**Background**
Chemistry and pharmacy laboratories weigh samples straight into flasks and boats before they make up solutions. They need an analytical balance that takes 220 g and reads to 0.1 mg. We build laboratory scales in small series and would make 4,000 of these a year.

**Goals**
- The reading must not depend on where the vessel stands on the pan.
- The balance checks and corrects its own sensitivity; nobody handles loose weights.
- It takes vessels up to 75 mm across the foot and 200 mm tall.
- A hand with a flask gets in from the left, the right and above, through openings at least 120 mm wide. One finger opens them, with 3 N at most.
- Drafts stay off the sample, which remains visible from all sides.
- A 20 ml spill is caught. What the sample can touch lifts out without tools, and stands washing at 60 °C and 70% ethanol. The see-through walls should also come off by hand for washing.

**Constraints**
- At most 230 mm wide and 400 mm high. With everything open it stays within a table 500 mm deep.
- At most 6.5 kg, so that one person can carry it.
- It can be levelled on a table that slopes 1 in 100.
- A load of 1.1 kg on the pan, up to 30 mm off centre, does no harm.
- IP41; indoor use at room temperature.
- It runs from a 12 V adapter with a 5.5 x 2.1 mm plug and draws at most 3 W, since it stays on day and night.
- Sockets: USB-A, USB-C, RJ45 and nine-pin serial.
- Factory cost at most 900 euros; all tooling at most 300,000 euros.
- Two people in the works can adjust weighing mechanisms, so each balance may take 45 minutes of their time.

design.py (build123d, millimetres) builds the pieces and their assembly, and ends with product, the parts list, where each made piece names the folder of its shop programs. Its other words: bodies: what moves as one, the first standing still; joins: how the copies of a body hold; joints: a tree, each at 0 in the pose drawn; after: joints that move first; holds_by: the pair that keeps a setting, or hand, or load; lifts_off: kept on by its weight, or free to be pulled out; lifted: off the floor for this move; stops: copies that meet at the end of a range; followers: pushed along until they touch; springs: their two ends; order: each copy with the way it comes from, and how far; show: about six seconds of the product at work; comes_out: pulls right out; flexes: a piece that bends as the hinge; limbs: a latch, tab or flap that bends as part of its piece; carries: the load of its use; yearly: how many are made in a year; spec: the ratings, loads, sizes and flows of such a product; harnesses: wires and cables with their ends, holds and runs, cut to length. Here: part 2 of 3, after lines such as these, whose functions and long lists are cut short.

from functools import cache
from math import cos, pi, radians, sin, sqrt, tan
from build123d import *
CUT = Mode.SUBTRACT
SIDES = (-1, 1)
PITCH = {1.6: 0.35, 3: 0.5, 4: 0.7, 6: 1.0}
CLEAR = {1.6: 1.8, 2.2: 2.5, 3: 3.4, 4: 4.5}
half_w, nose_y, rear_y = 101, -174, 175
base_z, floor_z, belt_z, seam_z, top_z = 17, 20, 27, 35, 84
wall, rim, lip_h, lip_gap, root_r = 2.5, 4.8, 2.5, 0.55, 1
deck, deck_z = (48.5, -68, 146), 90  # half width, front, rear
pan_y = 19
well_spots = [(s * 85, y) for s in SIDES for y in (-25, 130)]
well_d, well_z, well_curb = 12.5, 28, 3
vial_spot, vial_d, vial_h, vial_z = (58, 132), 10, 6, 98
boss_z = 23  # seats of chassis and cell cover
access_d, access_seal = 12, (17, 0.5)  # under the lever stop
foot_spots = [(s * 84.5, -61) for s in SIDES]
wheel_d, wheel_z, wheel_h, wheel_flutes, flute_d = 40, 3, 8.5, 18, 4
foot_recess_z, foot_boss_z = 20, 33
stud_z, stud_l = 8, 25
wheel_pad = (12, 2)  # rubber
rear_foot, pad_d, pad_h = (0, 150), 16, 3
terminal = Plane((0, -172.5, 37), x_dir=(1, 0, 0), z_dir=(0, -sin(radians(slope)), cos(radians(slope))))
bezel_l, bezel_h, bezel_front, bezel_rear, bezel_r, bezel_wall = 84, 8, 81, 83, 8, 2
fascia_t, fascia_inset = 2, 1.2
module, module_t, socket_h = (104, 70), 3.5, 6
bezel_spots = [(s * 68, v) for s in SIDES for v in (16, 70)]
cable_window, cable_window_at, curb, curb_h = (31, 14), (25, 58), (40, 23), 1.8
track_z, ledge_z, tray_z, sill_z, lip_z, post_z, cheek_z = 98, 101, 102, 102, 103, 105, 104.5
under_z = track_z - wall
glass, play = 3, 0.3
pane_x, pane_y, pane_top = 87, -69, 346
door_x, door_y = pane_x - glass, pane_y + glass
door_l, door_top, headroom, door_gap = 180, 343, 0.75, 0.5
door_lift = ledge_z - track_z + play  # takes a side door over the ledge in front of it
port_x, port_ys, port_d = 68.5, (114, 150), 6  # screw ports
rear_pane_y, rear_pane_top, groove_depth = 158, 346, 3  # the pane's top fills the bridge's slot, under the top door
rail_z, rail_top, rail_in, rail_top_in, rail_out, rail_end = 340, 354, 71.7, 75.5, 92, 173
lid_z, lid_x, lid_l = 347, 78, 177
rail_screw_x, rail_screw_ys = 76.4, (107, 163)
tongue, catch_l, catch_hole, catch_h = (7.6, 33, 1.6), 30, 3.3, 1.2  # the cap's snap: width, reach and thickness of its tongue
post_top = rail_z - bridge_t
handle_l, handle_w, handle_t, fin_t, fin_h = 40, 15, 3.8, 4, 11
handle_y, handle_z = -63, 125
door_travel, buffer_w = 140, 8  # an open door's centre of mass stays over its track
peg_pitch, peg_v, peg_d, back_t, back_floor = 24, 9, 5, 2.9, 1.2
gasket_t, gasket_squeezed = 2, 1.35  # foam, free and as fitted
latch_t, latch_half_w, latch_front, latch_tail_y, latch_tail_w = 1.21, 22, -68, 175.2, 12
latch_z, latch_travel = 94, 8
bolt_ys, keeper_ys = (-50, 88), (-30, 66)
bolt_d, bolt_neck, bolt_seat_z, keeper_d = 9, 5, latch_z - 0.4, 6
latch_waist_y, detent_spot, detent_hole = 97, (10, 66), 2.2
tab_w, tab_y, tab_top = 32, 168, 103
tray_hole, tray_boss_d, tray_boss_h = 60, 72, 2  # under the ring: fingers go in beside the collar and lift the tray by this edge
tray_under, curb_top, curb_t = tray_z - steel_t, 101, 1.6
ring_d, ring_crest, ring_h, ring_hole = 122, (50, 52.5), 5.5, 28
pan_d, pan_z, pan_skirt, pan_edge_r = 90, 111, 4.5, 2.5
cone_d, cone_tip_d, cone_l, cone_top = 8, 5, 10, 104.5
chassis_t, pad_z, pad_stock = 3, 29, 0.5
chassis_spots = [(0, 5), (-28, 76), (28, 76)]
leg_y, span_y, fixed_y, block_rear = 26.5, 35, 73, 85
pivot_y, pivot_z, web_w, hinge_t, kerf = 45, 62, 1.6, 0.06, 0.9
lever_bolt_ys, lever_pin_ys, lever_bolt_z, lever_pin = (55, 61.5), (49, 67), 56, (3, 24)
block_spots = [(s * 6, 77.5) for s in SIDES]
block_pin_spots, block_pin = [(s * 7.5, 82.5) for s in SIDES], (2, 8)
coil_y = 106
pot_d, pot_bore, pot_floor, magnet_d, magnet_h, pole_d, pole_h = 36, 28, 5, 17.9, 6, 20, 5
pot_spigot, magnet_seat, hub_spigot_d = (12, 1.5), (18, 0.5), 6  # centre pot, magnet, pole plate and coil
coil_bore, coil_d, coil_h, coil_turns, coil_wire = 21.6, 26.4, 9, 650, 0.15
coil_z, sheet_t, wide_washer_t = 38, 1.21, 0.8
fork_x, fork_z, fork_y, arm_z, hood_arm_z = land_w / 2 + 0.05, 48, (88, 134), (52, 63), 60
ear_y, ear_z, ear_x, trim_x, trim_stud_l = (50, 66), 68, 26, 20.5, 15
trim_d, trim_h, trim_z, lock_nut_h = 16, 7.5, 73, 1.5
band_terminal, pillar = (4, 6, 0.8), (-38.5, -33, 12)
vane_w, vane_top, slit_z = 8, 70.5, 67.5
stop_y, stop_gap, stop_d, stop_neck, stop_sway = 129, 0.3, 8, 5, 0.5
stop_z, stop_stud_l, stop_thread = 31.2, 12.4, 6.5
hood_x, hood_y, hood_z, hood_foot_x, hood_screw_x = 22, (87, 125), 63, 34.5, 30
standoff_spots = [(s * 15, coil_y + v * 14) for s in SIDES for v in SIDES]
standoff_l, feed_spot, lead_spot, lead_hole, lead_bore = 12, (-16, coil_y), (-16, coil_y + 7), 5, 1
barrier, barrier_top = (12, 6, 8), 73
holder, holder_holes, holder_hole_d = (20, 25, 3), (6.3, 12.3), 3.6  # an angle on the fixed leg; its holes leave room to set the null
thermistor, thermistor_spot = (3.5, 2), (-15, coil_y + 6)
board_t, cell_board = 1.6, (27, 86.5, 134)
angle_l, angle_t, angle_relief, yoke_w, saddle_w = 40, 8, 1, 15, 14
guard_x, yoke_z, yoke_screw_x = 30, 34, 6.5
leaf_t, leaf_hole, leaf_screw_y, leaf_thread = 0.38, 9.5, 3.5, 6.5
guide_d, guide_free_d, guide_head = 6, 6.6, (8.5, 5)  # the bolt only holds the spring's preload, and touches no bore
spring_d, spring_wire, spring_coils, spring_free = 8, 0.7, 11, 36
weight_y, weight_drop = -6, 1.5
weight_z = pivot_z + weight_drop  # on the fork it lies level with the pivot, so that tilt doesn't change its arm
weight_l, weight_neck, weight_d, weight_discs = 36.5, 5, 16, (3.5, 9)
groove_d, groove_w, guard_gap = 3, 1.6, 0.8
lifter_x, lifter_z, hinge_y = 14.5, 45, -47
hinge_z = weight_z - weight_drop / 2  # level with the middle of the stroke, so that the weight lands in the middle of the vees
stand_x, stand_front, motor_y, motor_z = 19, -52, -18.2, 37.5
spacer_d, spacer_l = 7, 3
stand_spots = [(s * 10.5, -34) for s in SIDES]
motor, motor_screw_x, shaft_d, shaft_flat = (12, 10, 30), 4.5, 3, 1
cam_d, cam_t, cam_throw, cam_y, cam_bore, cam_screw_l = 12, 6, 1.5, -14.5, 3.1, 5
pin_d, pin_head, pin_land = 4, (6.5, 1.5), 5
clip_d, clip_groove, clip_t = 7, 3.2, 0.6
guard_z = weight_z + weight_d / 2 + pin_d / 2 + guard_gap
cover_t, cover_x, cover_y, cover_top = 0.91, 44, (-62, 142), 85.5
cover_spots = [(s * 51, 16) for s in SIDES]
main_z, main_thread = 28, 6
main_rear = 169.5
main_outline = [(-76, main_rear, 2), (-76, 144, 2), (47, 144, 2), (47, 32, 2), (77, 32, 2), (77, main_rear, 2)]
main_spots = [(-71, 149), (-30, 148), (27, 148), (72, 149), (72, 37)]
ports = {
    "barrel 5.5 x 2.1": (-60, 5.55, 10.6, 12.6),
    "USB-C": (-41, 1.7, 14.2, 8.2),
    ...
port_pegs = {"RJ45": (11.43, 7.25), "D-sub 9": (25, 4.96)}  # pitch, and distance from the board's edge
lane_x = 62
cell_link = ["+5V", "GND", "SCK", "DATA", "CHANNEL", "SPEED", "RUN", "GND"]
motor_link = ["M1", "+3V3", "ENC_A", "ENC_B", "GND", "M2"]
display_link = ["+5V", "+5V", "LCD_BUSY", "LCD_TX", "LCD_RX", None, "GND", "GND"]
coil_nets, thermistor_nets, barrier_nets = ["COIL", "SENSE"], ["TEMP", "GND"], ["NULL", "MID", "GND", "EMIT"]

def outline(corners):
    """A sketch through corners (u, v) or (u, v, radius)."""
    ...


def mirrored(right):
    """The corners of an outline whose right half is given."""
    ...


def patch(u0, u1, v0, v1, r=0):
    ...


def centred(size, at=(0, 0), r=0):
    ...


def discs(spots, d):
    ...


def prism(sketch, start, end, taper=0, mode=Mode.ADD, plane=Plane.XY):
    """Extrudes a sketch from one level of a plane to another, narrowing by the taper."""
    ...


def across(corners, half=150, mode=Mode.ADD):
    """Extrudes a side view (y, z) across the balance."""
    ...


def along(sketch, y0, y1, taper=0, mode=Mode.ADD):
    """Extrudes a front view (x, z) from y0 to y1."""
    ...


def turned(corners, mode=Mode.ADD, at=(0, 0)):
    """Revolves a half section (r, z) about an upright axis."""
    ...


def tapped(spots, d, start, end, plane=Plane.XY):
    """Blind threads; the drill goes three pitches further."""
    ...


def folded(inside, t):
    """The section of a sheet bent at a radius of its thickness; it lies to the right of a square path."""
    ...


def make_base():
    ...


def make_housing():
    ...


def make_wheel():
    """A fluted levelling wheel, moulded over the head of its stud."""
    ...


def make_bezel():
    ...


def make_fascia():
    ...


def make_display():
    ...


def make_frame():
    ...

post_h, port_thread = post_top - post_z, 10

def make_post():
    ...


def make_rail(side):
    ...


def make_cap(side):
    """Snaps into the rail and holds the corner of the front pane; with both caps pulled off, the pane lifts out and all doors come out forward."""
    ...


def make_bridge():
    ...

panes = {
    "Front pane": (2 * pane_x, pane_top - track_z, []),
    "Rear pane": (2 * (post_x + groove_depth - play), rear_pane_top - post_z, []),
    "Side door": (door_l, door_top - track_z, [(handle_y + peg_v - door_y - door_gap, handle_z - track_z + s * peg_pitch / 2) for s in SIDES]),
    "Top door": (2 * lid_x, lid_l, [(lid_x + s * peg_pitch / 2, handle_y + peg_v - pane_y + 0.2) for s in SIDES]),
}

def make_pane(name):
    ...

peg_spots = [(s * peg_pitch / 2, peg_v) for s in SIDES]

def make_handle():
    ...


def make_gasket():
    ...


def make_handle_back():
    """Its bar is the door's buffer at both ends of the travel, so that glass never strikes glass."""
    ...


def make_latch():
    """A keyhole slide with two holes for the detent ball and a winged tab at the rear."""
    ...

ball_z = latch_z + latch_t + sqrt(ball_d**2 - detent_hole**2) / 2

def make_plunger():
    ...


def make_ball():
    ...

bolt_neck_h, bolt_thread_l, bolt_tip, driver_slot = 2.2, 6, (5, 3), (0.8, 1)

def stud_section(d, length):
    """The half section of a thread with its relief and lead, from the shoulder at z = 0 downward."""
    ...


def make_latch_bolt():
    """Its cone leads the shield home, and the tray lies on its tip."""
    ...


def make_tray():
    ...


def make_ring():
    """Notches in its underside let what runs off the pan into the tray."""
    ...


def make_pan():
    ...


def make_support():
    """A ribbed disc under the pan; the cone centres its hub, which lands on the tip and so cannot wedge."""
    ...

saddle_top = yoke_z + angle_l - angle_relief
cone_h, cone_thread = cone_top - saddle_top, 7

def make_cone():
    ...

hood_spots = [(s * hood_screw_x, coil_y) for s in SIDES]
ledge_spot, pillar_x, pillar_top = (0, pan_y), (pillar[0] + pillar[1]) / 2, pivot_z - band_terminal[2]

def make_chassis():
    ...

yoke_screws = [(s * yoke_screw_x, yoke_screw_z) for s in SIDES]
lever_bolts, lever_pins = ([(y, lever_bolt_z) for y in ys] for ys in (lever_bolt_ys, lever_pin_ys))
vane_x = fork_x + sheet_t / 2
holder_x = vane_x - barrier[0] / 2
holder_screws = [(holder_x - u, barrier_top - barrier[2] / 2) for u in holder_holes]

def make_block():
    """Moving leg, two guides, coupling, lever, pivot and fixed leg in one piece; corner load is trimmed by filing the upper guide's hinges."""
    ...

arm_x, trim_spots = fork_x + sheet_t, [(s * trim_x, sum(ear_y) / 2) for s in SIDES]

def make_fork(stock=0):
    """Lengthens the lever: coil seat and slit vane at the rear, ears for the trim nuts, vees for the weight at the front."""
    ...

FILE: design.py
def make_trim_nut():
    return make_disc(trim_d, trim_h, 3)


hub_t, hub_register = fork_z - coil_z - coil_h, (coil_bore - 0.05, 0.8)


def make_coil_hub():
    """Its register centres the coil, its spigot enters the fork."""
    spigot, (register, depth) = hub_spigot_d / 2 - 0.03, hub_register
    with BuildPart() as hub:
        turned([(0, -depth), (register / 2, -depth), (register / 2, 0), (coil_d / 2, 0), (coil_d / 2, hub_t), (spigot, hub_t), (spigot, hub_t + sheet_t), (0, hub_t + sheet_t)])
    return hub.part


pot_h = pot_floor + magnet_h + pole_h


def make_pot():
    (spigot, foot), (seat, depth) = pot_spigot, magnet_seat
    with BuildPart() as pot:
        turned([(2, -foot), (spigot / 2, -foot), (spigot / 2, 0), (pot_d / 2, 0), (pot_d / 2, pot_h - 0.3), (pot_d / 2 - 0.3, pot_h), (pot_bore / 2, pot_h),
                (pot_bore / 2, pot_floor + depth), (seat / 2, pot_floor + depth), (seat / 2, pot_floor), (2, pot_floor)])
    return pot.part


def make_disc(d, h, bore=0):
    with BuildPart() as disc:
        prism(discs([(0, 0)], d), 0, h)
        if bore:
            prism(discs([(0, 0)], bore), 0, h, mode=CUT)
    return disc.part


def make_magnet():
    return make_disc(magnet_d, magnet_h)


def make_pole():
    seat, depth = magnet_seat
    with BuildPart() as pole:
        turned([(0, 0), (seat / 2, 0), (seat / 2, -depth), (pole_d / 2, -depth), (pole_d / 2, pole_h), (0, pole_h)])
    return pole.part


def make_coil():
    return make_disc(coil_d, coil_h, coil_bore)


stop_h, stop_neck_h = fork_z - stop_gap - stop_z, sheet_t + 2 * stop_gap


def make_stop():
    """Shoulder and washer bound the lever's travel, the neck its sway; the slotted stud sets them about the optical null."""
    end = -stop_h - stop_neck_h
    with BuildPart() as stop:
        turned([(0, end), (stop_neck / 2, end), (stop_neck / 2, -stop_h), (stop_d / 2, -stop_h), (stop_d / 2, 0), *[(r, -z) for r, z in stud_section(4, stop_stud_l)]])
        tapped([(0, 0)], 3, end, end + stop_thread)
        prism(centred((stop_d, driver_slot[0])), stop_stud_l, stop_stud_l - driver_slot[1], mode=CUT)
    return stop.part


standoff_d = 4.2


def make_hood():
    """Soft steel: screens the magnet and carries the cell board."""
    foot = pad_z
    with BuildPart() as hood:
        along(folded([(hood_foot_x, foot), (hood_x, foot), (hood_x, hood_z), (-hood_x, hood_z), (-hood_x, foot), (-hood_foot_x, foot)], sheet_t), *hood_y)
        prism(discs(standoff_spots, standoff_d) + discs([lead_spot], lead_hole) + centred((4, vane_w + 3), (vane_x, coil_y), 1), hood_z, vane_top, mode=CUT)
        prism(discs(hood_spots, CLEAR[3]), foot, foot + sheet_t, mode=CUT)
    return hood.part


def make_grommet():
    r, flange = lead_hole / 2, lead_hole / 2 + 0.5
    with BuildPart() as grommet:
        turned([(lead_bore / 2, -1), (flange, -1, 0.4), (flange, 0), (r, 0), (r, sheet_t), (flange, sheet_t), (flange, sheet_t + 1, 0.4), (lead_bore / 2, sheet_t + 1)])
    return grommet.part


cell_board_z = hood_z + standoff_l


def make_cell_board():
    half, front, rear = cell_board
    with BuildPart() as board:
        prism(patch(-half, half, front, rear, 2), 0, board_t)
        prism(discs(standoff_spots, 3.2), 0, board_t, mode=CUT)
    return board.part


def make_barrier():
    """Infrared emitter and twin photodiode face each other across the vane."""
    with BuildPart() as body:
        prism(centred(barrier[:2]), 0, -barrier[2])
        prism(centred((3.2, barrier[1])), -1.5, -barrier[2], mode=CUT)
    return body.part


def angle_section(w, h, t):
    return outline([(0, 0), (w, 0), (w, t), (t, t), (t, h), (0, h)])


def make_holder():
    """Carries the light barrier from the fixed leg, so that it rises with the slit as the aluminium warms."""
    with BuildPart() as angle:
        prism(angle_section(*holder), 0, barrier[2])
        along(discs([(u, barrier[2] / 2) for u in holder_holes], holder_hole_d), 0, holder[2], mode=CUT)
    return angle.part


def make_band_terminal():
    with BuildPart() as pads:
        prism(centred(band_terminal[:2]), 0, band_terminal[2])
    return pads.part


# Overload guard

leaf_screws = [(angle_t / 2, s * leaf_screw_y) for s in SIDES]
yoke_holes = [(guard_x + x, z - yoke_z) for x, z in yoke_screws]
saddle_hole = 4.2


def guard_angle(width, hole):
    """The leaves are screwed to both ends of its upright; the arm is relieved, so that they lie free."""
    with BuildPart() as angle:
        along(angle_section(angle_l, angle_l, angle_t), -width / 2, width / 2)
        prism(patch(angle_t, angle_l, -width, width), 0, angle_relief, mode=CUT)
        prism(discs([(guard_x, 0)], hole), 0, angle_t, mode=CUT)
        tapped(leaf_screws, 3, 0, leaf_thread)
        tapped(leaf_screws, 3, angle_l, angle_l - leaf_thread)
    return angle.part


def make_yoke():
    with BuildPart() as yoke:
        add(guard_angle(yoke_w, guide_free_d))
        along(discs(yoke_holes, CLEAR[3]), -yoke_w, yoke_w, mode=CUT)
    return yoke.part


def make_saddle():
    return guard_angle(saddle_w, saddle_hole)


leaf_x, leaf_zs = guard_x - angle_t / 2, (yoke_z - leaf_t, yoke_z + angle_l)


def make_leaf():
    """The pair takes the moment of a load off centre without friction."""
    with BuildPart() as leaf:
        prism(centred((2 * guard_x, saddle_w), r=1), 0, leaf_t)
        prism(discs([(0, 0)], leaf_hole) + discs([(s * leaf_x, y) for s in SIDES for _, y in leaf_screws], 3.2), 0, leaf_t, mode=CUT)
    return leaf.part


saddle_z = yoke_z + angle_l - angle_t
guide_l, guide_thread_l = saddle_z - yoke_z - angle_relief, 13


def make_guide_bolt():
    d, h = guide_head
    with BuildPart() as bolt:
        turned([(0, guide_l + h), (d / 2, guide_l + h), (d / 2, guide_l), (guide_d / 2, guide_l), (guide_d / 2, 0), *stud_section(4, guide_thread_l)])
        prism(centred((2 * d, driver_slot[0])), guide_l + h, guide_l + h - driver_slot[1], mode=CUT)
    return bolt.part


spring_l = angle_l - 2 * angle_t


def make_spring():
    return make_disc(spring_d, spring_l, spring_d - 2 * spring_wire)


# Internal weight and its lifter

groove_x = lifter_x + sheet_t / 2


def make_weight():
    """Its vee grooves centre it in the lifter, clear of the fork, and let go when the lifter sinks."""
    neck, root = weight_neck / 2, groove_d / 2
    near, far = groove_x - groove_w / 2, groove_x + groove_w / 2
    half = [(neck, weight_discs[0]), (weight_d / 2, weight_discs[0]), (weight_d / 2, weight_discs[1]), (neck, weight_discs[1]),
            (neck, near - neck + root), (root, near), (root, far), (neck, far + neck - root), (neck, weight_l / 2), (0, weight_l / 2)]
    with BuildPart() as weight:
        turned(half + [(r, -z) for r, z in reversed(half)])
    return weight.part


def make_lifter():
    vee, top = weight_z - groove_d / sqrt(2), weight_z + 3.5
    front, rear = hinge_y - pin_land, weight_y + 8.5
    with BuildPart() as lifter:
        along(folded([(-lifter_x, top), (-lifter_x, lifter_z + sheet_t), (lifter_x, lifter_z + sheet_t), (lifter_x, top)], sheet_t), front, rear)
        across([(front, hinge_z - pin_land, 3), (cam_y - 1, lifter_z + 4.5, 0.6), (cam_y - 1, lifter_z - 1), (rear, lifter_z - 1), (rear, top, 1),
                (weight_y + top - vee, top), (weight_y, vee, 0.6), (weight_y - top + vee, top), (front, hinge_z + pin_land, 3)], mode=Mode.INTERSECT)
        prism(discs([(hinge_y, hinge_z)], pin_d + 0.2), -stand_x, stand_x, mode=CUT, plane=Plane.YZ)
    return lifter.part


def make_stand():
    """Carries the motor, the lifter's hinge pin and the pin that guards the weight."""
    floor, top, end, rear = pad_z + sheet_t, guard_z + pin_land, motor_y - sheet_t, weight_y + 6
    with BuildPart() as stand:
        along(folded([(-stand_x, top), (-stand_x, floor), (stand_x, floor), (stand_x, top)], sheet_t), stand_front, rear)
        across([(stand_front, pad_z - 1), (end - 1.5, pad_z - 1), (end - 1.5, floor + 6, 1), (rear, lifter_z + 6, 3), (rear, top, 3), (weight_y - 6, top, 3), (stand_front, hinge_z + pin_land, 3)], mode=Mode.INTERSECT)
        prism(folded([(end - 2, floor), (motor_y, floor), (motor_y, motor_z + 5)], sheet_t), -8.5, 8.5, plane=Plane.YZ)
        along(discs([(0, motor_z)], 4.2) + discs([(s * motor_screw_x, motor_z) for s in SIDES], CLEAR[1.6]), motor_y, motor_y + sheet_t, mode=CUT)
        prism(discs([(hinge_y, hinge_z), (weight_y, guard_z)], pin_d + 0.2), -2 * stand_x, 2 * stand_x, mode=CUT, plane=Plane.YZ)
        prism(discs(stand_spots, CLEAR[3]), pad_z, floor, mode=CUT)
    return stand.part


pin_grip = 2 * (stand_x + sheet_t) + 0.6
pin_l = pin_grip + clip_t + 2


def make_pin():
    d, h = pin_head
    groove = pin_grip + clip_t + 0.05
    with BuildPart() as pin:
        turned([(0, -h), (d / 2, -h), (d / 2, 0), (pin_d / 2, 0), (pin_d / 2, pin_grip), (clip_groove / 2, pin_grip), (clip_groove / 2, groove), (pin_d / 2, groove), (pin_d / 2, pin_l), (0, pin_l)])
    return pin.part


def make_cam():
    """Its set screw bears on the flat of the motor's D-shaft."""
    with BuildPart() as cam:
        prism(discs([(0, -cam_throw)], cam_d), 0, cam_t)
        prism(discs([(0, 0)], cam_bore), 0, cam_t, mode=CUT)
        along(discs([(0, cam_t / 2)], 3), -cam_d, 0, mode=CUT)
    return cam.part


def make_motor():
    with BuildPart() as body:
        prism(centred(motor[:2], r=1), 0, -motor[2])
        prism(discs([(0, 0)], 4), 0, 0.7)
        prism(discs([(s * motor_screw_x, 0) for s in SIDES], 1.6), 0, -3, mode=CUT)
        prism(discs([(0, 0)], shaft_d + 0.06), 0.7, -5, mode=CUT)
    return body.part


def make_motor_shaft():
    with BuildPart() as shaft:
        prism(discs([(0, 0)], shaft_d), -5, 2)
        prism(discs([(0, 0)], shaft_d) & patch(-shaft_d, shaft_d, -shaft_flat, shaft_d), 2, 10)
    return shaft.part


# Cell cover and main board

cover_tab_w, cover_tab_x, cover_hem = 24, 56, boss_z + 3
cable_slots = [(-55, -41, 41), (98, 114, 81.5)]  # from y, to y, top


def make_cover():
    front, rear = cover_y
    x, t, under = cover_x, cover_t, cover_top - cover_t
    y0, y1, tab_y = front + 2 * t, rear - 2 * t, cover_spots[0][1]
    with BuildPart() as cover:
        along(folded([(x, cover_hem), (x, under), (-x, under), (-x, cover_hem)], t), y0 + 1.5, y1 - 1.5)
        prism(folded([(rear - t, cover_hem), (rear - t, under), (front + t, under), (front + t, cover_hem)], t), -x + t + 1.5, x - t - 1.5, plane=Plane.YZ)
        along(folded([(cover_tab_x, boss_z), (x, boss_z), (x, cover_hem)], t), tab_y - cover_tab_w / 2, tab_y + cover_tab_w / 2)
        along(folded([(-x, cover_hem), (-x, boss_z), (-cover_tab_x, boss_z)], t), tab_y - cover_tab_w / 2, tab_y + cover_tab_w / 2)
        prism(discs(cover_spots, CLEAR[3]), boss_z, cover_hem, mode=CUT)
        prism(discs([(0, pan_y)], cone_d + 5), under, cover_top, mode=CUT)
        for start, end, top in cable_slots:
            prism(patch(start, end, floor_z - 2, top, 3), x - 0.5, x + 2, mode=CUT, plane=Plane.YZ)
    return cover.part


seal_corners = mirrored([(4.5, 3.3), (4.5, 0), (9, 0), (9, 8)])


def make_seal():
    """Closes the window round the USB-C socket, which is cut wide for the plug's grip."""
    with BuildPart() as seal:
        prism(outline(seal_corners), 0, gasket_t)
    return seal.part


def make_main_board():
    with BuildPart() as board:
        prism(outline(main_outline), 0, board_t)
        pegs = [(ports[name][0] + s * pitch / 2, main_rear - back) for name, (pitch, back) in port_pegs.items() for s in SIDES]
        prism(discs(main_spots + pegs, 3.2), 0, board_t, mode=CUT)
    return board.part


# Standard parts

HEADS = {"ISO4762": {1.6: (3, 1.6), 3: (5.5, 3)}, "ISO7380": {3: (5.7, 1.65), 4: (7.6, 2.2)}, "ISO7045": {3: (5.6, 2.4), 4: (8, 3.1)}, "TAPPING": {2.2: (4.2, 1.8), 2.9: (5.5, 2.4)}}


def make_screw(kind, d, length):
    head, h = HEADS[kind][d]
    with BuildPart() as screw:
        turned([(0, -length), (d / 2, -length), (d / 2, 0), (head / 2, 0), (head / 2, h, h / 10 if kind == "ISO4762" else h / 2), (0, h)])
    return screw.part


def make_set_screw():
    with BuildPart() as screw:
        prism(discs([(0, 0)], 3), 0, -cam_screw_l)
    return screw.part


def make_hexagon(flats, h, bore=0):
    with BuildPart() as nut:
        with BuildSketch():
            RegularPolygon(flats / 2, 6, major_radius=False)
            if bore:
                Circle(bore / 2, mode=CUT)
        extrude(amount=h)
    return nut.part


def make_stud():
    with BuildPart() as stud:
        add(make_hexagon(10, 4))
        prism(discs([(0, 0)], 6), 0, -stud_l)
    return stud.part


def make_pad(d, h):
    with BuildPart() as pad:
        turned([(0, 0), (d / 2, 0), (0.42 * d, -h), (0, -h)])
    return pad.part


def make_clip():
    with BuildPart() as clip:
        add(make_disc(clip_d, clip_t, clip_groove))
        prism(patch(0, clip_d, -1.35, 1.35), 0, clip_t, mode=CUT)
    return clip.part


def at(spots, z, turn=(0, 0, 0)):
    return [Location((x, y, z), turn) for x, y in spots]


if __name__ == "__main__":
    here, flip = Location(), (180, 0, 0)
    to_right, to_left, to_rear, to_front = (0, 90, 0), (0, -90, 0), (-90, 0, 0), (90, 0, 0)
    on_slope = terminal.location
    handle_places = [Plane((-pane_x, handle_y, handle_z), (0, 0, 1), (-1, 0, 0)).location, Plane((pane_x, handle_y, handle_z), (0, 0, -1), (1, 0, 0)).location, Pos(0, handle_y, lid_z + glass)]
    post_spots = [(s * port_x, y) for s in SIDES for y in port_ys]
    pin_spots = [(hinge_y, hinge_z), (weight_y, guard_z)]
    stop_top = stop_z + stop_h + stop_neck_h
    wheel, stud, post, side_door, handle, back = make_wheel(), make_stud(), make_post(), make_pane("Side door"), make_handle(), make_handle_back()
    leaf_places = [place for x in (-leaf_x, leaf_x) for z, turn in ((yoke_z - leaf_t, flip), (yoke_z + angle_l + leaf_t, (0, 0, 0))) for place in at([(x, pan_y + y) for _, y in leaf_screws], z, turn)]
    latch_bolt, leaf, pin, clip, trim_nut, solder_pads = make_latch_bolt(), make_leaf(), make_pin(), make_clip(), make_trim_nut(), make_band_terminal()
    wide_washer, standoff, button_screw = make_disc(9, wide_washer_t, 3.2), make_disc(standoff_d, standoff_l, 3), make_screw("ISO7380", 3, 6)
    short_screw, long_screw, tapping_screw = make_screw("ISO7045", 3, 6), make_screw("ISO7045", 3, 10), make_screw("TAPPING", 2.2, 6.5)

    assembly = Compound(children=[
        here * make_base(),  # Base-1
        here * make_housing(),  # Housing-1
        *[p * make_screw("ISO7045", 4, 12) for p in at(well_spots, well_z + 3)],  # Housing screw
        *[p * wheel for p in at(foot_spots, 0)],  # Levelling wheel
        *[p * stud for p in at(foot_spots, stud_z, flip)],  # Foot stud
        *[p * make_pad(*wheel_pad) for p in at(foot_spots, wheel_pad[1])],  # Wheel pad
        Pos(*rear_foot, pad_h) * make_pad(pad_d, pad_h),  # Rear foot-1
        Location((0, stop_y, base_z), flip) * make_disc(*access_seal),  # Access seal-1
        Pos(*vial_spot, vial_z) * make_disc(vial_d, vial_h),  # Bubble level-1
        on_slope * make_bezel(),  # Bezel-1
        on_slope * make_fascia(),  # Fascia-1
        on_slope * make_display(),  # Display-1
        *[on_slope * p * make_screw("TAPPING", 2.2, 8) for p in at(bezel_spots, -wall, flip)],  # Bezel screw
        here * make_chassis(),  # Chassis-1
        *[p * make_screw("ISO7380", 4, 8) for p in at(chassis_spots, boss_z - 3, flip)],  # Chassis screw
        *[p * make_disc(*block_pin) for p in at(block_pin_spots, pad_z - block_pin[1] / 2)],  # Block pin
        here * make_block(),  # Flexure block-1
        *[p * make_screw("ISO7380", 4, 12) for p in at(block_spots, boss_z, flip)],  # Block screw
        Pos(0, coil_y, pad_z) * make_pot(),  # Magnet pot-1
        Location((0, coil_y, boss_z), flip) * make_screw("ISO7380", 4, 10),  # Pot screw-1
        Pos(0, coil_y, pad_z + pot_floor) * make_magnet(),  # Magnet-1
        Pos(0, coil_y, pad_z + pot_floor + magnet_h) * make_pole(),  # Pole plate-1
        Pos(*thermistor_spot, pad_z + pot_h) * make_disc(*thermistor),  # Thermistor-1
        Pos(0, coil_y, coil_z) * make_coil(),  # Coil-1
        Pos(0, coil_y, coil_z + coil_h) * make_coil_hub(),  # Coil hub-1
        here * make_fork(),  # Lever fork-1
        *[Location((-lever_pin[1] / 2, y, z), to_right) * make_disc(*lever_pin) for y, z in lever_pins],  # Lever pin
        *[Location((s * arm_x, y, z), (0, 90 * s, 0)) * button_screw for s in SIDES for y, z in lever_bolts],  # Lever bolt
        *[p * make_disc(3, trim_stud_l) for p in at(trim_spots, ear_z - sheet_t)],  # Trim stud
        *[p * make_hexagon(5.5, lock_nut_h, 3) for p in at(trim_spots, trim_z - lock_nut_h)],  # Trim lock nut
        *[p * trim_nut for p in at(trim_spots, trim_z)],  # Trim nut
        Location((-arm_x, pivot_y, pivot_z - 1), to_left) * solder_pads,  # Band terminal-1
        Pos(pillar_x, pivot_y, pillar_top) * solder_pads,  # Band terminal-2
        Location((0, stop_y, stop_z), flip) * make_stop(),  # Lever stop-1
        Location((0, stop_y, boss_z), flip) * make_hexagon(7, 2, 4),  # Stop nut-1
        Pos(0, stop_y, stop_top) * wide_washer,  # Stop washer-1
        Pos(0, stop_y, stop_top + wide_washer_t) * make_screw("ISO4762", 3, 6),  # Stop screw-1
        here * make_hood(),  # Magnet hood-1
        Pos(*lead_spot, hood_z) * make_grommet(),  # Lead grommet-1
        *[p * standoff for p in at(standoff_spots, hood_z)],  # Standoff
        *[p * short_screw for p in at(hood_spots + stand_spots, pad_z + sheet_t)],  # Cell screw
        Pos(0, 0, cell_board_z) * make_cell_board(),  # Cell board-1
        Location((holder_x, block_rear, barrier_top), (0, 180, 0)) * make_holder(),  # Sensor holder-1
        *[Location((x, block_rear + holder[2], z), to_rear) * make_screw("ISO4762", 3, 8) for x, z in holder_screws],  # Holder screw
        Pos(vane_x, coil_y, barrier_top) * make_barrier(),  # Light barrier-1
        *[p * short_screw for p in at(standoff_spots, cell_board_z + board_t) + at(main_spots, main_z + board_t)],  # Board screw
        Pos(-guard_x, pan_y, yoke_z) * make_yoke(),  # Overload yoke-1
        *[Location((x, leg_y - yoke_w, z), to_front) * make_screw("ISO4762", 3, 20) for x, z in yoke_screws],  # Yoke screw
        Location((guard_x, pan_y, yoke_z + angle_l), (0, 180, 0)) * make_saddle(),  # Saddle-1
        *[Pos(0, pan_y, z) * leaf for z in leaf_zs],  # Guard leaf
        *[p * button_screw for p in leaf_places],  # Leaf screw
        Location((0, pan_y, saddle_z), flip) * make_guide_bolt(),  # Guide bolt-1
        Pos(0, pan_y, yoke_z + angle_t) * make_spring(),  # Overload spring-1
        Pos(0, pan_y, saddle_top) * make_cone(),  # Pan cone-1
        here * make_stand(),  # Lifter stand-1
        Location((0, motor_y, motor_z), to_rear) * make_motor(),  # Gear motor-1
        Location((0, motor_y, motor_z), to_rear) * make_motor_shaft(),  # Motor shaft-1
        *[Location((s * motor_screw_x, motor_y + sheet_t, motor_z), to_rear) * make_screw("ISO4762", 1.6, 3) for s in SIDES],  # Motor screw
        Location((0, cam_y, motor_z), to_rear) * make_cam(),  # Eccentric-1
        Pos(0, cam_y + cam_t / 2, motor_z + shaft_flat + cam_screw_l) * make_set_screw(),  # Cam screw-1
        here * make_lifter(),  # Weight lifter-1
        *[Location((s * (stand_x - 0.15), hinge_y, hinge_z), (0, -90 * s, 0)) * make_disc(spacer_d, spacer_l, pin_d + 0.2) for s in SIDES],  # Lifter spacer
        Location((0, weight_y, weight_z), to_right) * make_weight(),  # Adjustment weight-1
        *[Location((-stand_x - sheet_t, y, z), to_right) * pin for y, z in pin_spots],  # Lifter pin
        *[Location((pin_grip - stand_x - sheet_t + 0.02, y, z), to_right) * clip for y, z in pin_spots],  # Pin clip
        here * make_cover(),  # Cell cover-1
        *[p * short_screw for p in at(cover_spots, boss_z + cover_t)],  # Cover screw
        Pos(0, 0, main_z) * make_main_board(),  # Main board-1
        Location((ports["USB-C"][0], rear_y - rim + 0.3, main_z + board_t), to_front) * make_seal(),  # Port seal-1
        *[p * latch_bolt for p in at([(0, y) for y in bolt_ys], bolt_seat_z)],  # Latch bolt
        here * make_frame(),  # Shield frame-1
        Pos(*detent_spot, under_z) * make_plunger(),  # Detent plunger-1
        Pos(*detent_spot, ball_z) * make_ball(),  # Detent ball-1
        here * make_latch(),  # Latch slide-1
        *[p * wide_washer for p in at([(0, y) for y in keeper_ys], latch_z - 0.9)],  # Latch washer
        *[p * make_screw("TAPPING", 2.9, 6.5) for p in at([(0, y) for y in keeper_ys], latch_z - 0.9, flip)],  # Latch screw
        *[Location((0, 0, post_z + post_h / 2), (0, turn, 0)) * post for turn in (180, 0)],  # Post
        *[p * wide_washer for p in at(post_spots, post_z - wall, flip)],  # Post washer
        *[p * long_screw for p in at(post_spots, post_z - wall - wide_washer_t, flip) + at(post_spots, rail_z)],  # Post screw
        here * make_bridge(),  # Rear bridge-1
        here * make_rail(-1),  # Left rail-1
        here * make_rail(1),  # Right rail-1
        *[p * make_screw("ISO7045", 3, 8) for p in at([(s * rail_screw_x, y) for s in SIDES for y in rail_screw_ys], post_top, flip)],  # Rail screw
        here * make_cap(-1),  # Left cap-1
        here * make_cap(1),  # Right cap-1
        Location((-pane_x, door_y, track_z), to_front) * make_pane("Front pane"),  # Front pane-1
        Location((-panes["Rear pane"][0] / 2, rear_pane_y + glass, post_z), to_front) * make_pane("Rear pane"),  # Rear pane-1
        *[Plane((x, door_y + door_gap, track_z), (0, 1, 0), (1, 0, 0)).location * side_door for x in (-pane_x, door_x)],  # Side door
        Pos(-lid_x, pane_y - 0.2, lid_z) * make_pane("Top door"),  # Top door-1
        *[p * handle for p in handle_places],  # Handle
        *[p * make_gasket() for p in handle_places],  # Handle gasket
        *[p * Pos(0, 0, -glass) * back for p in handle_places],  # Handle back
        *[p * q * tapping_screw for p in handle_places for q in at(peg_spots, -glass - back_floor, flip)],  # Handle screw
        Pos(0, pan_y, tray_z) * make_tray(),  # Drip tray-1
        Pos(0, pan_y, tray_z) * make_ring(),  # Draft ring-1
        Pos(0, pan_y, 0) * make_support(),  # Pan support-1
        Pos(0, pan_y, pan_z) * make_pan(),  # Pan-1
    ])


def made(name, material, finish, **more):
    return {name: {"folder": name.lower().replace(" ", "_"), "material": material, "finish": finish, **more}}


def thread(male, d, spot, start, end):
    return {"male": male, "d": d, "pitch": PITCH[d], "from": [*spot, start], "to": [*spot, end]}


def copies(name, *numbers):
    return [f"{name}-{n}" for n in numbers]


LIGHT, DARK, SLATE = "#d9dadd", "#4a4b50", "#414659"
pieces = {
    **made("Base", "aluminium A380", DARK + " paint"),
    **made("Housing", "aluminium A380", LIGHT + " paint", threads=[thread(False, 4, (0, y), bolt_seat_z, deck_z - wall) for y in bolt_ys]),
    **made("Levelling wheel", "PA6-GF30", "#2c2d35 plastic"),
    **made("Bezel", "PC-ABS", DARK + " plastic"),
    **made("Fascia", "PC-ABS", "#f3f3f7 plastic"),
    **made("Chassis", "aluminium A380", "aluminium"),
    **made("Flexure block", "aluminium 7075-T6", "aluminium"),
    **made("Magnet pot", "free-cutting steel 11SMnPb30", "nickel"),
    **made("Magnet", "magnet SmCo", "dark grey"),
    **made("Pole plate", "free-cutting steel 11SMnPb30", "nickel"),
    **made("Coil", "copper winding", "copper"),
    **made("Coil hub", "aluminium 6061-T6", "aluminium"),
    **made("Trim nut", "brass C360", "brass", threads=[thread(False, 3, (0, 0), 0, trim_h)]),
    **made("Sensor holder", "aluminium 6061-T6", "aluminium"),
    **made("Lever fork", "aluminium 5052-H32", "aluminium"),
    **made("Lever stop", "brass C360", "brass", threads=[thread(True, 4, (0, 0), 0, stop_stud_l)]),
    **made("Magnet hood", "steel DC01", "zinc steel"),
    **made("Cell board", "FR4", "green"),
    **made("Overload yoke", "aluminium 6061-T6", "aluminium"),
    **made("Guide bolt", "stainless steel 303", "stainless steel", threads=[thread(True, 4, (0, 0), 0, -guide_thread_l)]),
    **made("Guard leaf", "stainless spring steel 301", "stainless steel", flexible=True),
    **made("Overload spring", "stainless steel 304", "stainless steel"),
    **made("Saddle", "aluminium 6061-T6", "aluminium"),
    **made("Pan cone", "stainless steel 303", "stainless steel", threads=[thread(False, 4, (0, 0), 0, cone_thread)]),
    **made("Lifter stand", "stainless steel 304", "stainless steel"),
    **made("Eccentric", "brass C360", "brass"),
    **made("Weight lifter", "stainless steel 304", "stainless steel"),
    **made("Adjustment weight", "stainless steel 316", "stainless steel"),
    **made("Lifter pin", "stainless steel 304", "stainless steel"),
    **made("Cell cover", "aluminium 5052-H32", "aluminium"),
    **made("Main board", "FR4", "green"),
    **made("Port seal", "foam", "black rubber"),
    **made("Latch bolt", "stainless steel 303", "stainless steel", threads=[thread(True, 4, (0, 0), 0, -bolt_thread_l)]),
    **made("Shield frame", "PC-ABS", LIGHT + " plastic"),
    **made("Latch slide", "stainless steel 304", "stainless steel"),
    **made("Post", "aluminium 6063-T6", LIGHT + " paint"),
    **made("Rear bridge", "aluminium A380", LIGHT + " paint"),
    **made("Left rail", "aluminium 6063-T6", LIGHT + " paint"),
    **made("Right rail", "aluminium 6063-T6", LIGHT + " paint"),
    **made("Left cap", "PC-ABS", SLATE + " plastic"),
    **made("Right cap", "PC-ABS", SLATE + " plastic"),
    **{k: v for name in panes for k, v in made(name, "soda-lime glass", "clear").items()},
    **made("Handle", "PC-ABS", SLATE + " plastic"),
    **made("Handle gasket", "foam", SLATE + " plastic"),
    **made("Handle back", "PC", "clear"),
    **made("Drip tray", "stainless steel 316", "stainless steel"),
    **made("Draft ring", "stainless steel 316", "stainless steel"),
    **made("Pan support", "PC ESD", "black plastic"),
    **made("Pan", "stainless steel 316", "stainless steel"),
    "Display": {"bought": "capacitive touch display 4.5 inch with serial controller, 5 V 1.2 W", "finish": "#b9d3f0 plastic", "material": "glass", "grams": 70},
    "Gear motor": {"bought": "N20 gear motor 5 V 0.3 W 30 rpm with encoder", "finish": "zinc steel", "grams": 12,
                   "threads": [thread(False, 1.6, (s * motor_screw_x, 0), 0, -3) for s in SIDES]},
    "Motor shaft": {"bought": "N20 gear motor 5 V 0.3 W 30 rpm with encoder", "finish": "steel", "grams": 1},
    "Light barrier": {"bought": "slotted light barrier, infrared emitter 5 mA and twin photodiode", "finish": "black plastic", "grams": 1},
    "Bubble level": {"bought": "circular glass level vial 10 x 6", "finish": "#cfe36b plastic", "material": "glass", "grams": 1},
    "Detent plunger": {"bought": "flanged ball plunger 4 x 5, spring 2.5 to 6 N", "finish": "stainless steel", "grams": 0.3},
    "Detent ball": {"bought": "flanged ball plunger 4 x 5, spring 2.5 to 6 N", "finish": "stainless steel", "grams": 0.1},
    "Lead grommet": {"bought": "silicone grommet 1 x 5 x 1.2", "finish": "black rubber", "material": "silicone"},
    **{name: {"bought": "wide washer ISO 7093 M3", "finish": "stainless steel", "material": "stainless steel 304"} for name in ("Latch washer", "Post washer", "Stop washer")},
    "Band terminal": {"bought": "bondable solder terminal, two pads, 6 x 4", "finish": "#b5863c plastic", "material": "FR4", "grams": 0.04},
    "Access seal": {"bought": "self-adhesive sealing disc 17 x 0.5", "finish": "black plastic", "material": "PET"},
    "Lifter spacer": {"bought": "spacer 4.2 x 7 x 3", "finish": "white plastic", "material": "PA6"},
    "Thermistor": {"bought": "NTC thermistor 10k, disc 3.5 x 2 with leads", "finish": "black plastic", "grams": 0.1},
    # Non-magnetic on the moving parts and beside them; screws without a lock nut are set with compound
    **{name: {"bought": part, "finish": "stainless steel", "material": "stainless steel 316"} for name, part in {
        "Lever pin": "ISO2338 3x24", "Lever bolt": "ISO7380 M3x6", "Trim stud": f"STUD M3x{trim_stud_l}", "Trim lock nut": "ISO4035 M3", "Stop screw": "ISO4762 M3x6", "Stop nut": "ISO4035 M4",
        "Holder screw": "ISO4762 M3x8", "Yoke screw": "ISO4762 M3x20", "Leaf screw": "ISO7380 M3x6", "Cam screw": "ISO4026 M3x5"}.items()},
    **{name: {"bought": part} for name, part in {
        "Housing screw": "ISO7045 M4x12", "Foot stud": f"ISO4017 M6x{stud_l}", "Rear foot": f"FOOT {pad_d}x{pad_h}", "Wheel pad": "FOOT 12x2", "Bezel screw": "TAPPING 2.2x8",
        "Chassis screw": "ISO7380 M4x8", "Block pin": "ISO2338 2x8", "Block screw": "ISO7380 M4x12", "Pot screw": "ISO7380 M4x10",
        "Standoff": f"STANDOFF M3x{standoff_l}", "Cell screw": "ISO7045 M3x6", "Board screw": "ISO7045 M3x6",
        "Motor screw": "ISO4762 M1.6x3", "Pin clip": f"DIN6799 {clip_groove}", "Cover screw": "ISO7045 M3x6", "Latch screw": "TAPPING 2.9x6.5",
        "Post screw": "ISO7045 M3x10", "Rail screw": "ISO7045 M3x8", "Handle screw": "TAPPING 2.2x6.5"}.items()},
}

UP, DOWN, RIGHT, LEFT, REAR, FRONT = [0, 0, 1], [0, 0, -1], [1, 0, 0], [-1, 0, 0], [0, 1, 0], [0, -1, 0]
into_slope = list(-terminal.z_dir)
doors = {"left door": "Side door-1", "right door": "Side door-2", "top door": "Top door-1"}
door_parts = {name: [pane, f"Handle-{k}", f"Handle back-{k}", f"Handle gasket-{k}", *copies("Handle screw", 2 * k - 1, 2 * k)] for k, (name, pane) in enumerate(doors.items(), 1)}
lever_parts = ["Lever fork-1", "Coil-1", "Coil hub-1", "Band terminal-1", *[copy for name in ("Trim stud", "Trim lock nut", "Trim nut") for copy in copies(name, 1, 2)]]
caps = {"left": -1, "right": 1}
foot_off, foot_home = -360 * (stud_z + stud_l - foot_recess_z + 1), 360 * (foot_recess_z - wheel_z - wheel_h)
pan_lift, ring_lift, tray_lift, cap_pull, pane_lift = 70, 20, 10, 36, 10
rear_pane_lift = rail_top - post_z
door_way = [[0, 0, door_lift], [0, -310, 0]]
lever_swing = round(stop_gap / (stop_y + stop_d / 2 - pivot_y) * 180 / pi, 2)
lifter_swing = round(2 * cam_throw / (cam_y + cam_t - hinge_y) * 180 / pi + 0.3, 1)


def put(names, way=None, travel=None, **more):
    step = {"put": [names] if isinstance(names, str) else names, **more}
    return {**step, "from": way, "travel": travel} if way else step


def door_group(name, out):
    pane, handle, back, gasket, *screws = door_parts[name]
    inward = [-v for v in out]
    return {"group": name, "steps": [put(pane), put(gasket, out, 10), put(handle, out, 10), put(back, inward, 10), put(screws, inward, 15)]}


order = [
    put("Base-1"),
    put("Rear foot-1", DOWN, 10),
    *[step for k in (1, 2) for step in ({"group": f"foot {k}", "steps": [put(f"Foot stud-{k}"), put(f"Levelling wheel-{k}", DOWN, 15), put(f"Wheel pad-{k}", DOWN, 10)]}, put(f"@foot {k}", DOWN, 30))],
    put("Main board-1", path=[[0, -8, 0], [0, 0, 60]]),
    put(copies("Board screw", 5, 6, 7, 8, 9), UP, 50), put("Port seal-1", UP, 45),

    {"group": "cell", "steps": [
        put("Chassis-1"),
        put(copies("Block pin", 1, 2), UP, 45), put("Band terminal-2", UP, 10),
        {"group": "block", "steps": [put("Flexure block-1"), put(copies("Lever pin", 1, 2), RIGHT, 30)]}, put("@block", UP, 45), put(copies("Block screw", 1, 2), DOWN, 20),
        put("Magnet pot-1", UP, 60), put("Pot screw-1", DOWN, 20), put("Magnet-1", UP, 50), put("Pole plate-1", UP, 50), put("Thermistor-1", UP, 40),
        put("Lever stop-1", UP, 50), put("Stop nut-1", DOWN, 10),
        {"group": "fork", "steps": [
            put("Lever fork-1"), put(copies("Trim stud", 1, 2), DOWN, 40), put(copies("Trim lock nut", 1, 2), UP, 15), put(copies("Trim nut", 1, 2), UP, 15),
            put("Band terminal-1", LEFT, 20), put("Coil hub-1", DOWN, 10), put("Coil-1", DOWN, 15)]},
        put("@fork", UP, 45), put(copies("Lever bolt", 1, 2), LEFT, 35), put(copies("Lever bolt", 3, 4), RIGHT, 35),
        put("Stop washer-1", UP, 30), put("Stop screw-1", UP, 55),
        {"group": "hood", "steps": [put("Magnet hood-1"), put(copies("Standoff", 1, 2, 3, 4), DOWN, 40), put("Lead grommet-1", UP, 15)]}, put("@hood", UP, 50), put(copies("Cell screw", 1, 2), UP, 55),
        {"group": "sensor", "steps": [put("Sensor holder-1"), put("Light barrier-1", RIGHT, 10)]}, put("@sensor", UP, 20), put(copies("Holder screw", 1, 2), REAR, 55),
        put("Cell board-1", UP, 15), put(copies("Board screw", 1, 2, 3, 4), UP, 15),
        {"group": "guard", "steps": [
            put("Overload yoke-1"), put("Overload spring-1", UP, 40), put("Saddle-1", REAR, 20), put("Guide bolt-1", DOWN, 50), put("Pan cone-1", UP, 15),
            put("Guard leaf-1", DOWN, 10), put(copies("Leaf screw", 1, 2, 5, 6), DOWN, 15), put("Guard leaf-2", UP, 35), put(copies("Leaf screw", 3, 4, 7, 8), UP, 35)]},
        put("@guard", FRONT, 85), put(copies("Yoke screw", 1, 2), FRONT, 30),
        {"group": "drive", "steps": [put("Lifter stand-1"), put(["Gear motor-1", "Motor shaft-1"], FRONT, 50), put(copies("Motor screw", 1, 2), REAR, 20), put("Eccentric-1", REAR, 15), put("Cam screw-1", UP, 10)]},
        put("@drive", UP, 80), put(copies("Cell screw", 3, 4), UP, 55),
        put("Weight lifter-1", FRONT, 65), put(copies("Lifter spacer", 1, 2), UP, 20), put("Lifter pin-1", LEFT, 50), put("Pin clip-1", UP, 20),
        put("Adjustment weight-1", UP, 30), put("Lifter pin-2", LEFT, 50), put("Pin clip-2", UP, 20)]},
    put("@cell", UP, 60), put(copies("Chassis screw", 1, 2, 3), DOWN, 25), put("Access seal-1", DOWN, 20),
    put("Cell cover-1", UP, 90), put(copies("Cover screw", 1, 2), UP, 70),
    {"group": "top", "steps": [
        put("Housing-1"),
        {"group": "terminal", "steps": [put("Fascia-1"), put("Display-1", into_slope, 10), put("Bezel-1", into_slope, 15)]},
        put("@terminal", UP, 50), put(copies("Bezel screw", 1, 2, 3, 4), into_slope, 15),
        put("Bubble level-1", UP, 10)]},
    put("@top", UP, 90), put(copies("Housing screw", 1, 2, 3, 4), UP, 90),
    {"group": "shield", "steps": [
        put("Shield frame-1"), put(["Detent plunger-1", "Detent ball-1"], DOWN, 10), put("Latch slide-1", DOWN, 25), put(copies("Latch washer", 1, 2), DOWN, 15), put(copies("Latch screw", 1, 2), DOWN, 20),
        put(copies("Post", 1, 2), UP, 10), put(copies("Post washer", 1, 2, 3, 4), DOWN, 25), put(copies("Post screw", 1, 2, 3, 4), DOWN, 35),
        {"group": "roof", "steps": [put("Rear bridge-1"), put(["Left rail-1", "Right rail-1"], UP, 10), put(copies("Rail screw", 1, 2, 3, 4), DOWN, 15)]},
        put("@roof", UP, 20), put(copies("Post screw", 5, 6, 7, 8), UP, 30)]},
    put("@shield", UP, 30), put(copies("Latch bolt", 1, 2), UP, 20),
    # From here on no tool is needed; for cleaning, the user takes the same steps backward
    put("Drip tray-1", path=[[0, 0, tray_lift], [0, -280, 0]]), put("Draft ring-1", UP, 10), put("Pan support-1", UP, 15), put("Pan-1", UP, 10),
    door_group("left door", LEFT), put("@left door", path=door_way), door_group("right door", RIGHT), put("@right door", path=door_way),
    door_group("top door", UP), put("@top door", FRONT, 290),
    put("Front pane-1", path=[[0, 0, pane_lift], [0, -120, 0]], aside={copy: [0, door_travel, 0] for copy in door_parts["top door"]}),
    put(["Left cap-1", "Right cap-1"], FRONT, cap_pull),
    put("Rear pane-1", UP, rear_pane_lift),
]


def link(nets, first, second, size):
    """One wire from each pin to the pin of the same number."""
    colours = {"+5V": "red", "+3V3": "orange", "GND": "black", "M1": "red", "M2": "white"}
    amps = {"+5V": 0.15, "GND": 0.15, "M1": 0.06, "M2": 0.06}
    return [[net, f"{first}.{pin}", f"{second}.{pin}", f"{size} {colours.get(net, 'grey')}", amps.get(net, 0.01)] for pin, net in enumerate(nets, 1) if net]


def taped(x, y):
    return {"by": "tape", "on": "Base-1", "at": [x, y, floor_z + 1.6], "along": REAR}


def soldered(copy, spot, out, row, by="solder"):
    return {"on": copy, "by": by, "at": spot, "out": out, "row": row, "pitch": 1.2}


def pads(ref):
    return {"board": "Cell board-1", "ref": ref, "out": DOWN, "after": "Board screw-1"}


def glued(copy, spot, way):
    return {"by": "glue", "on": copy, "at": spot, "along": way}


def fine_wires(name, after, first, second, run, nets, size, amps, **holds):
    return {"name": name, "after": after, "ends": {"a": first, "b": second}, "holds": holds, "runs": [["a", *run, "b"]],
            "wires": [[net, f"a.{pin}", f"b.{pin}", size, amps] for pin, net in enumerate(nets, 1)]}


socket_mouth = terminal.from_local_coords((*cable_window_at, bezel_h - fascia_t - module_t - socket_h))
wire_x = -arm_x - 0.7
harnesses = [
    # The coil's own ends are bonded along the left arm as far as the pivot
    fine_wires("Coil leads", "Coil-1", soldered("Coil-1", [-coil_d / 2, coil_y, coil_z + coil_h - 0.5], LEFT, FRONT, "lead"),
               soldered("Band terminal-1", [wire_x + 0.1, pivot_y + band_terminal[1] / 2, pivot_z - 0.5], REAR, UP), [19, "rear", 32, "front", 16], coil_nets, "AWG40 brown", 0.015,
               rear=glued("Lever fork-1", [wire_x, coil_y - 12, lever_bolt_z], FRONT), front=glued("Lever fork-1", [wire_x, ear_y[1] - 2, pivot_z - 0.5], FRONT)),
    fine_wires("Coil bands", "Lever bolt-1", soldered("Band terminal-1", [-arm_x - band_terminal[2], pivot_y, pivot_z], LEFT, REAR),
               soldered("Band terminal-2", [pillar_x + band_terminal[0] / 2, pivot_y, pivot_z - 0.2], RIGHT, REAR), [21], coil_nets, "AWG48 yellow", 0.012),
    fine_wires("Coil feed", "Cell screw-1", soldered("Band terminal-2", [pillar_x, pivot_y + band_terminal[1] / 2, pivot_z - 0.2], REAR, RIGHT), pads("J2"),
               [60, [pillar_x, 80, hood_z], "hood", 16], coil_nets, "AWG32 brown", 0.015, hood=glued("Magnet hood-1", [-hood_x + 2.5, coil_y - 7, hood_z + sheet_t + 0.9], REAR)),
    fine_wires("Thermistor leads", "@hood", soldered("Thermistor-1", [*thermistor_spot, pad_z + pot_h + thermistor[1]], UP, FRONT, "lead"), pads("J3"),
               [17, "grommet", 11], thermistor_nets, "AWG38 blue", 0.001, grommet={"by": "Lead grommet-1", "at": [*lead_spot, hood_z + sheet_t / 2], "along": UP}),
    fine_wires("Barrier leads", "Holder screw-1", soldered("Light barrier-1", [vane_x + 4, coil_y - barrier[1] / 2, slit_z], FRONT, UP, "lead"), pads("J4"),
               [14], barrier_nets, "AWG38 grey", 0.005),
    {"name": "Cell cable", "after": "Chassis screw-1",
     "ends": {"cell": {"board": "Cell board-1", "ref": "J1"}, "main": {"board": "Main board-1", "ref": "J6"}},
     "runs": [["cell", 68, [cover_x + 2, coil_y, cell_board_z + 2], [lane_x, coil_y, 58], "main"]],
     "wires": link(cell_link, "cell", "main", "AWG28")},
    {"name": "Motor lead", "after": "Chassis screw-1",
     "ends": {"motor": {"on": "Gear motor-1", "by": "lead", "at": [0, motor_y - motor[2], motor_z], "out": FRONT, "row": RIGHT, "pitch": 1}, "main": {"board": "Main board-1", "ref": "J7"}},
     "holds": {"tape": taped(lane_x - 2, -15)},
     "runs": [["motor", 95, [10, -57, 36], [28, -53, 33], [cover_x, -48, 30], "tape", 105, [lane_x - 2, 15, 42], [56, 42, 60], "main"]],
     "wires": link(motor_link, "motor", "main", "AWG28")},
    {"name": "Display cable", "after": "Cover screw-1",
     "ends": {"display": {"on": "Display-1", "by": "JST PH 8", "at": list(socket_mouth), "out": into_slope, "row": RIGHT}, "main": {"board": "Main board-1", "ref": "J8"}},
     "holds": {"front": taped(50, -80), "rear": taped(lane_x + 6, -15)},
     "runs": [["display", 110, [15, -112, 36], [8, -125, 26], [25, -130, 24], [45, -105, 23], "front", 72, [57, -45, 26], "rear", 75, [lane_x + 5, 12, 36], [60, 30, 49], "main"]],
     "wires": link(display_link, "display", "main", "AWG28")},
]


def act(name, joint, start, end, grip, spot, by, curve):
    return {"act": name, "joint": joint, "from": start, "to": end, "grip": grip, "at": spot, "hold": "Base-1", "by": by, "curve": curve, "source": "worked"}


def sliding(start, end, newtons):
    """Breaks away, then runs evenly."""
    return [[start, 1.3 * newtons], [start + (end - start) / 50, newtons], [end, newtons]]


side_grip, top_grip = [pane_x + fin_h - 3, handle_y + fin_t / 2, handle_z], [0, handle_y + fin_t / 2, lid_z + glass + fin_h - 3]
side_track, top_track = [["Side door-2", "Shield frame-1"]], [["Top door-1", "Left rail-1"], ["Top door-1", "Right rail-1"]]
acts = [
    act("level foot", "right foot", 0, -720, "Levelling wheel-2", [foot_spots[1][0] + wheel_d / 2, foot_spots[1][1], wheel_z + wheel_h / 2], [["Foot stud-2", "Base-1"], "friction on the bench"], sliding(0, -720, 50)),
    act("slide side door open", "right door", 0, door_travel, "Handle-2", side_grip, side_track, sliding(0, door_travel, 1)),
    act("slide side door shut", "right door", door_travel, 0, "Handle-2", side_grip, side_track, sliding(door_travel, 0, 1)),
    act("slide left door open", "left door", 0, door_travel, "Handle-1", [-side_grip[0], *side_grip[1:]], [["Side door-1", "Shield frame-1"]], sliding(0, door_travel, 1)),
    act("slide top door open", "top door", 0, door_travel, "Handle-3", top_grip, top_track, sliding(0, door_travel, 0.7)),
    act("slide top door shut", "top door", door_travel, 0, "Handle-3", top_grip, top_track, sliding(door_travel, 0, 0.7)),
    act("lift pan", "pan", 0, pan_lift, "Pan-1", [pan_d / 2, pan_y, pan_z - 2], [["Pan support-1", "Pan cone-1"]], sliding(0, pan_lift, 0.55)),
    act("lift ring", "ring", 0, ring_lift, "Draft ring-1", [ring_crest[1], pan_y, tray_z + ring_h - 1], [], [[0, 0.6], [ring_lift, 0.6]]),
    act("lift tray", "tray", 0, tray_lift, "Drip tray-1", [tray_hole / 2 + 0.5, pan_y, tray_under + tray_boss_h], [], [[0, 1.28], [tray_lift, 1.28]]),
    act("pull off corner cap", "right cap", 0, cap_pull, "Right cap-1", [door_x, pane_y, rail_top], [["Right cap-1", "Right rail-1"]], [[0, 0], [0.9, 15], [2, 6], [catch_l, 6], [catch_l + 1, 0], [cap_pull, 0]]),
    act("release shield latch", "latch", 0, latch_travel, "Latch slide-1", [0, latch_tail_y, tab_top - 3], ["spring of the bought ball plunger"],
        [[0, 5], [detent_hole / 2, 1.5], [latch_travel - detent_hole / 2, 1.5], [latch_travel, -2]]),
    act("lift shield", "shield", 0, 30, "Right rail-1", [rail_out - 2, 50, rail_z], [], [[0, 27], [30, 27]]),
]

product = {
    "name": "Analytical balance 220 g x 0.1 mg",
    "yearly": 4000,
    "pieces": pieces,
    "bodies": {
        "frame": ["Base-1"],
        "left foot": ["Levelling wheel-1", "Foot stud-1", "Wheel pad-1"],
        "right foot": ["Levelling wheel-2", "Foot stud-2", "Wheel pad-2"],
        "shield": ["Shield frame-1", "Detent plunger-1", "Rear bridge-1", "Left rail-1", "Right rail-1", *copies("Post", 1, 2), *copies("Post washer", 1, 2, 3, 4),
                   *copies("Post screw", *range(1, 9)), *copies("Rail screw", 1, 2, 3, 4), *copies("Latch washer", 1, 2), *copies("Latch screw", 1, 2)],
        "left cap": ["Left cap-1"],
        "right cap": ["Right cap-1"],
        "front pane": ["Front pane-1"],
        "rear pane": ["Rear pane-1"],
        "tray": ["Drip tray-1"],
        "latch": ["Latch slide-1"],
        "detent": ["Detent ball-1"],
        **door_parts,
        "lever": lever_parts,
        "ring": ["Draft ring-1"],
        "cone": ["Saddle-1", "Pan cone-1", "Guide bolt-1", *copies("Leaf screw", 5, 6, 7, 8)],
        "pan": ["Pan support-1", "Pan-1"],
        "eccentric": ["Motor shaft-1", "Eccentric-1", "Cam screw-1"],
        "lifter": ["Weight lifter-1"],
        "weight": ["Adjustment weight-1"],
    },
    "joins": [
        ["Rear foot-1", "Base-1", "glue"], ["Port seal-1", "Base-1", "glue"], ["Bubble level-1", "Housing-1", "glue"], ["Fascia-1", "Bezel-1", "glue"], ["Display-1", "Fascia-1", "glue"],
        ["Magnet-1", "Magnet pot-1", "glue"], ["Pole plate-1", "Magnet-1", "glue"], ["Thermistor-1", "Magnet pot-1", "glue"], ["Coil-1", "Coil hub-1", "glue"], ["Coil hub-1", "Lever fork-1", "glue"],
        ["Light barrier-1", "Sensor holder-1", "glue"], ["Band terminal-1", "Lever fork-1", "glue"], ["Band terminal-2", "Chassis-1", "glue"], ["Access seal-1", "Base-1", "glue"],
        ["Detent plunger-1", "Shield frame-1", "glue"],
        ["Pan-1", "Pan support-1", "rests"],
        *[join for k in (1, 2) for join in ([f"Levelling wheel-{k}", f"Foot stud-{k}", "overmould"], [f"Wheel pad-{k}", f"Levelling wheel-{k}", "glue"],
                                            [f"Block pin-{k}", "Chassis-1", "press"], [f"Lever pin-{k}", "Flexure block-1", "press"], [f"Trim stud-{k}", "Lever fork-1", "press"])],
        *[[standoff, "Magnet hood-1", "press"] for standoff in copies("Standoff", 1, 2, 3, 4)],
    ],
    "joints": [
        # Levelling is done standing, and the screw itself raises the balance; it is lifted only to take a foot out
        *[{"name": name, "type": "screw", "on": "frame", "moves": name, "at": [*spot, foot_recess_z], "axis": UP, "pitch": PITCH[6], "range": [foot_off, foot_home], "comes_out": True, "lifted": True}
          for name, spot in zip(("left foot", "right foot"), foot_spots)],
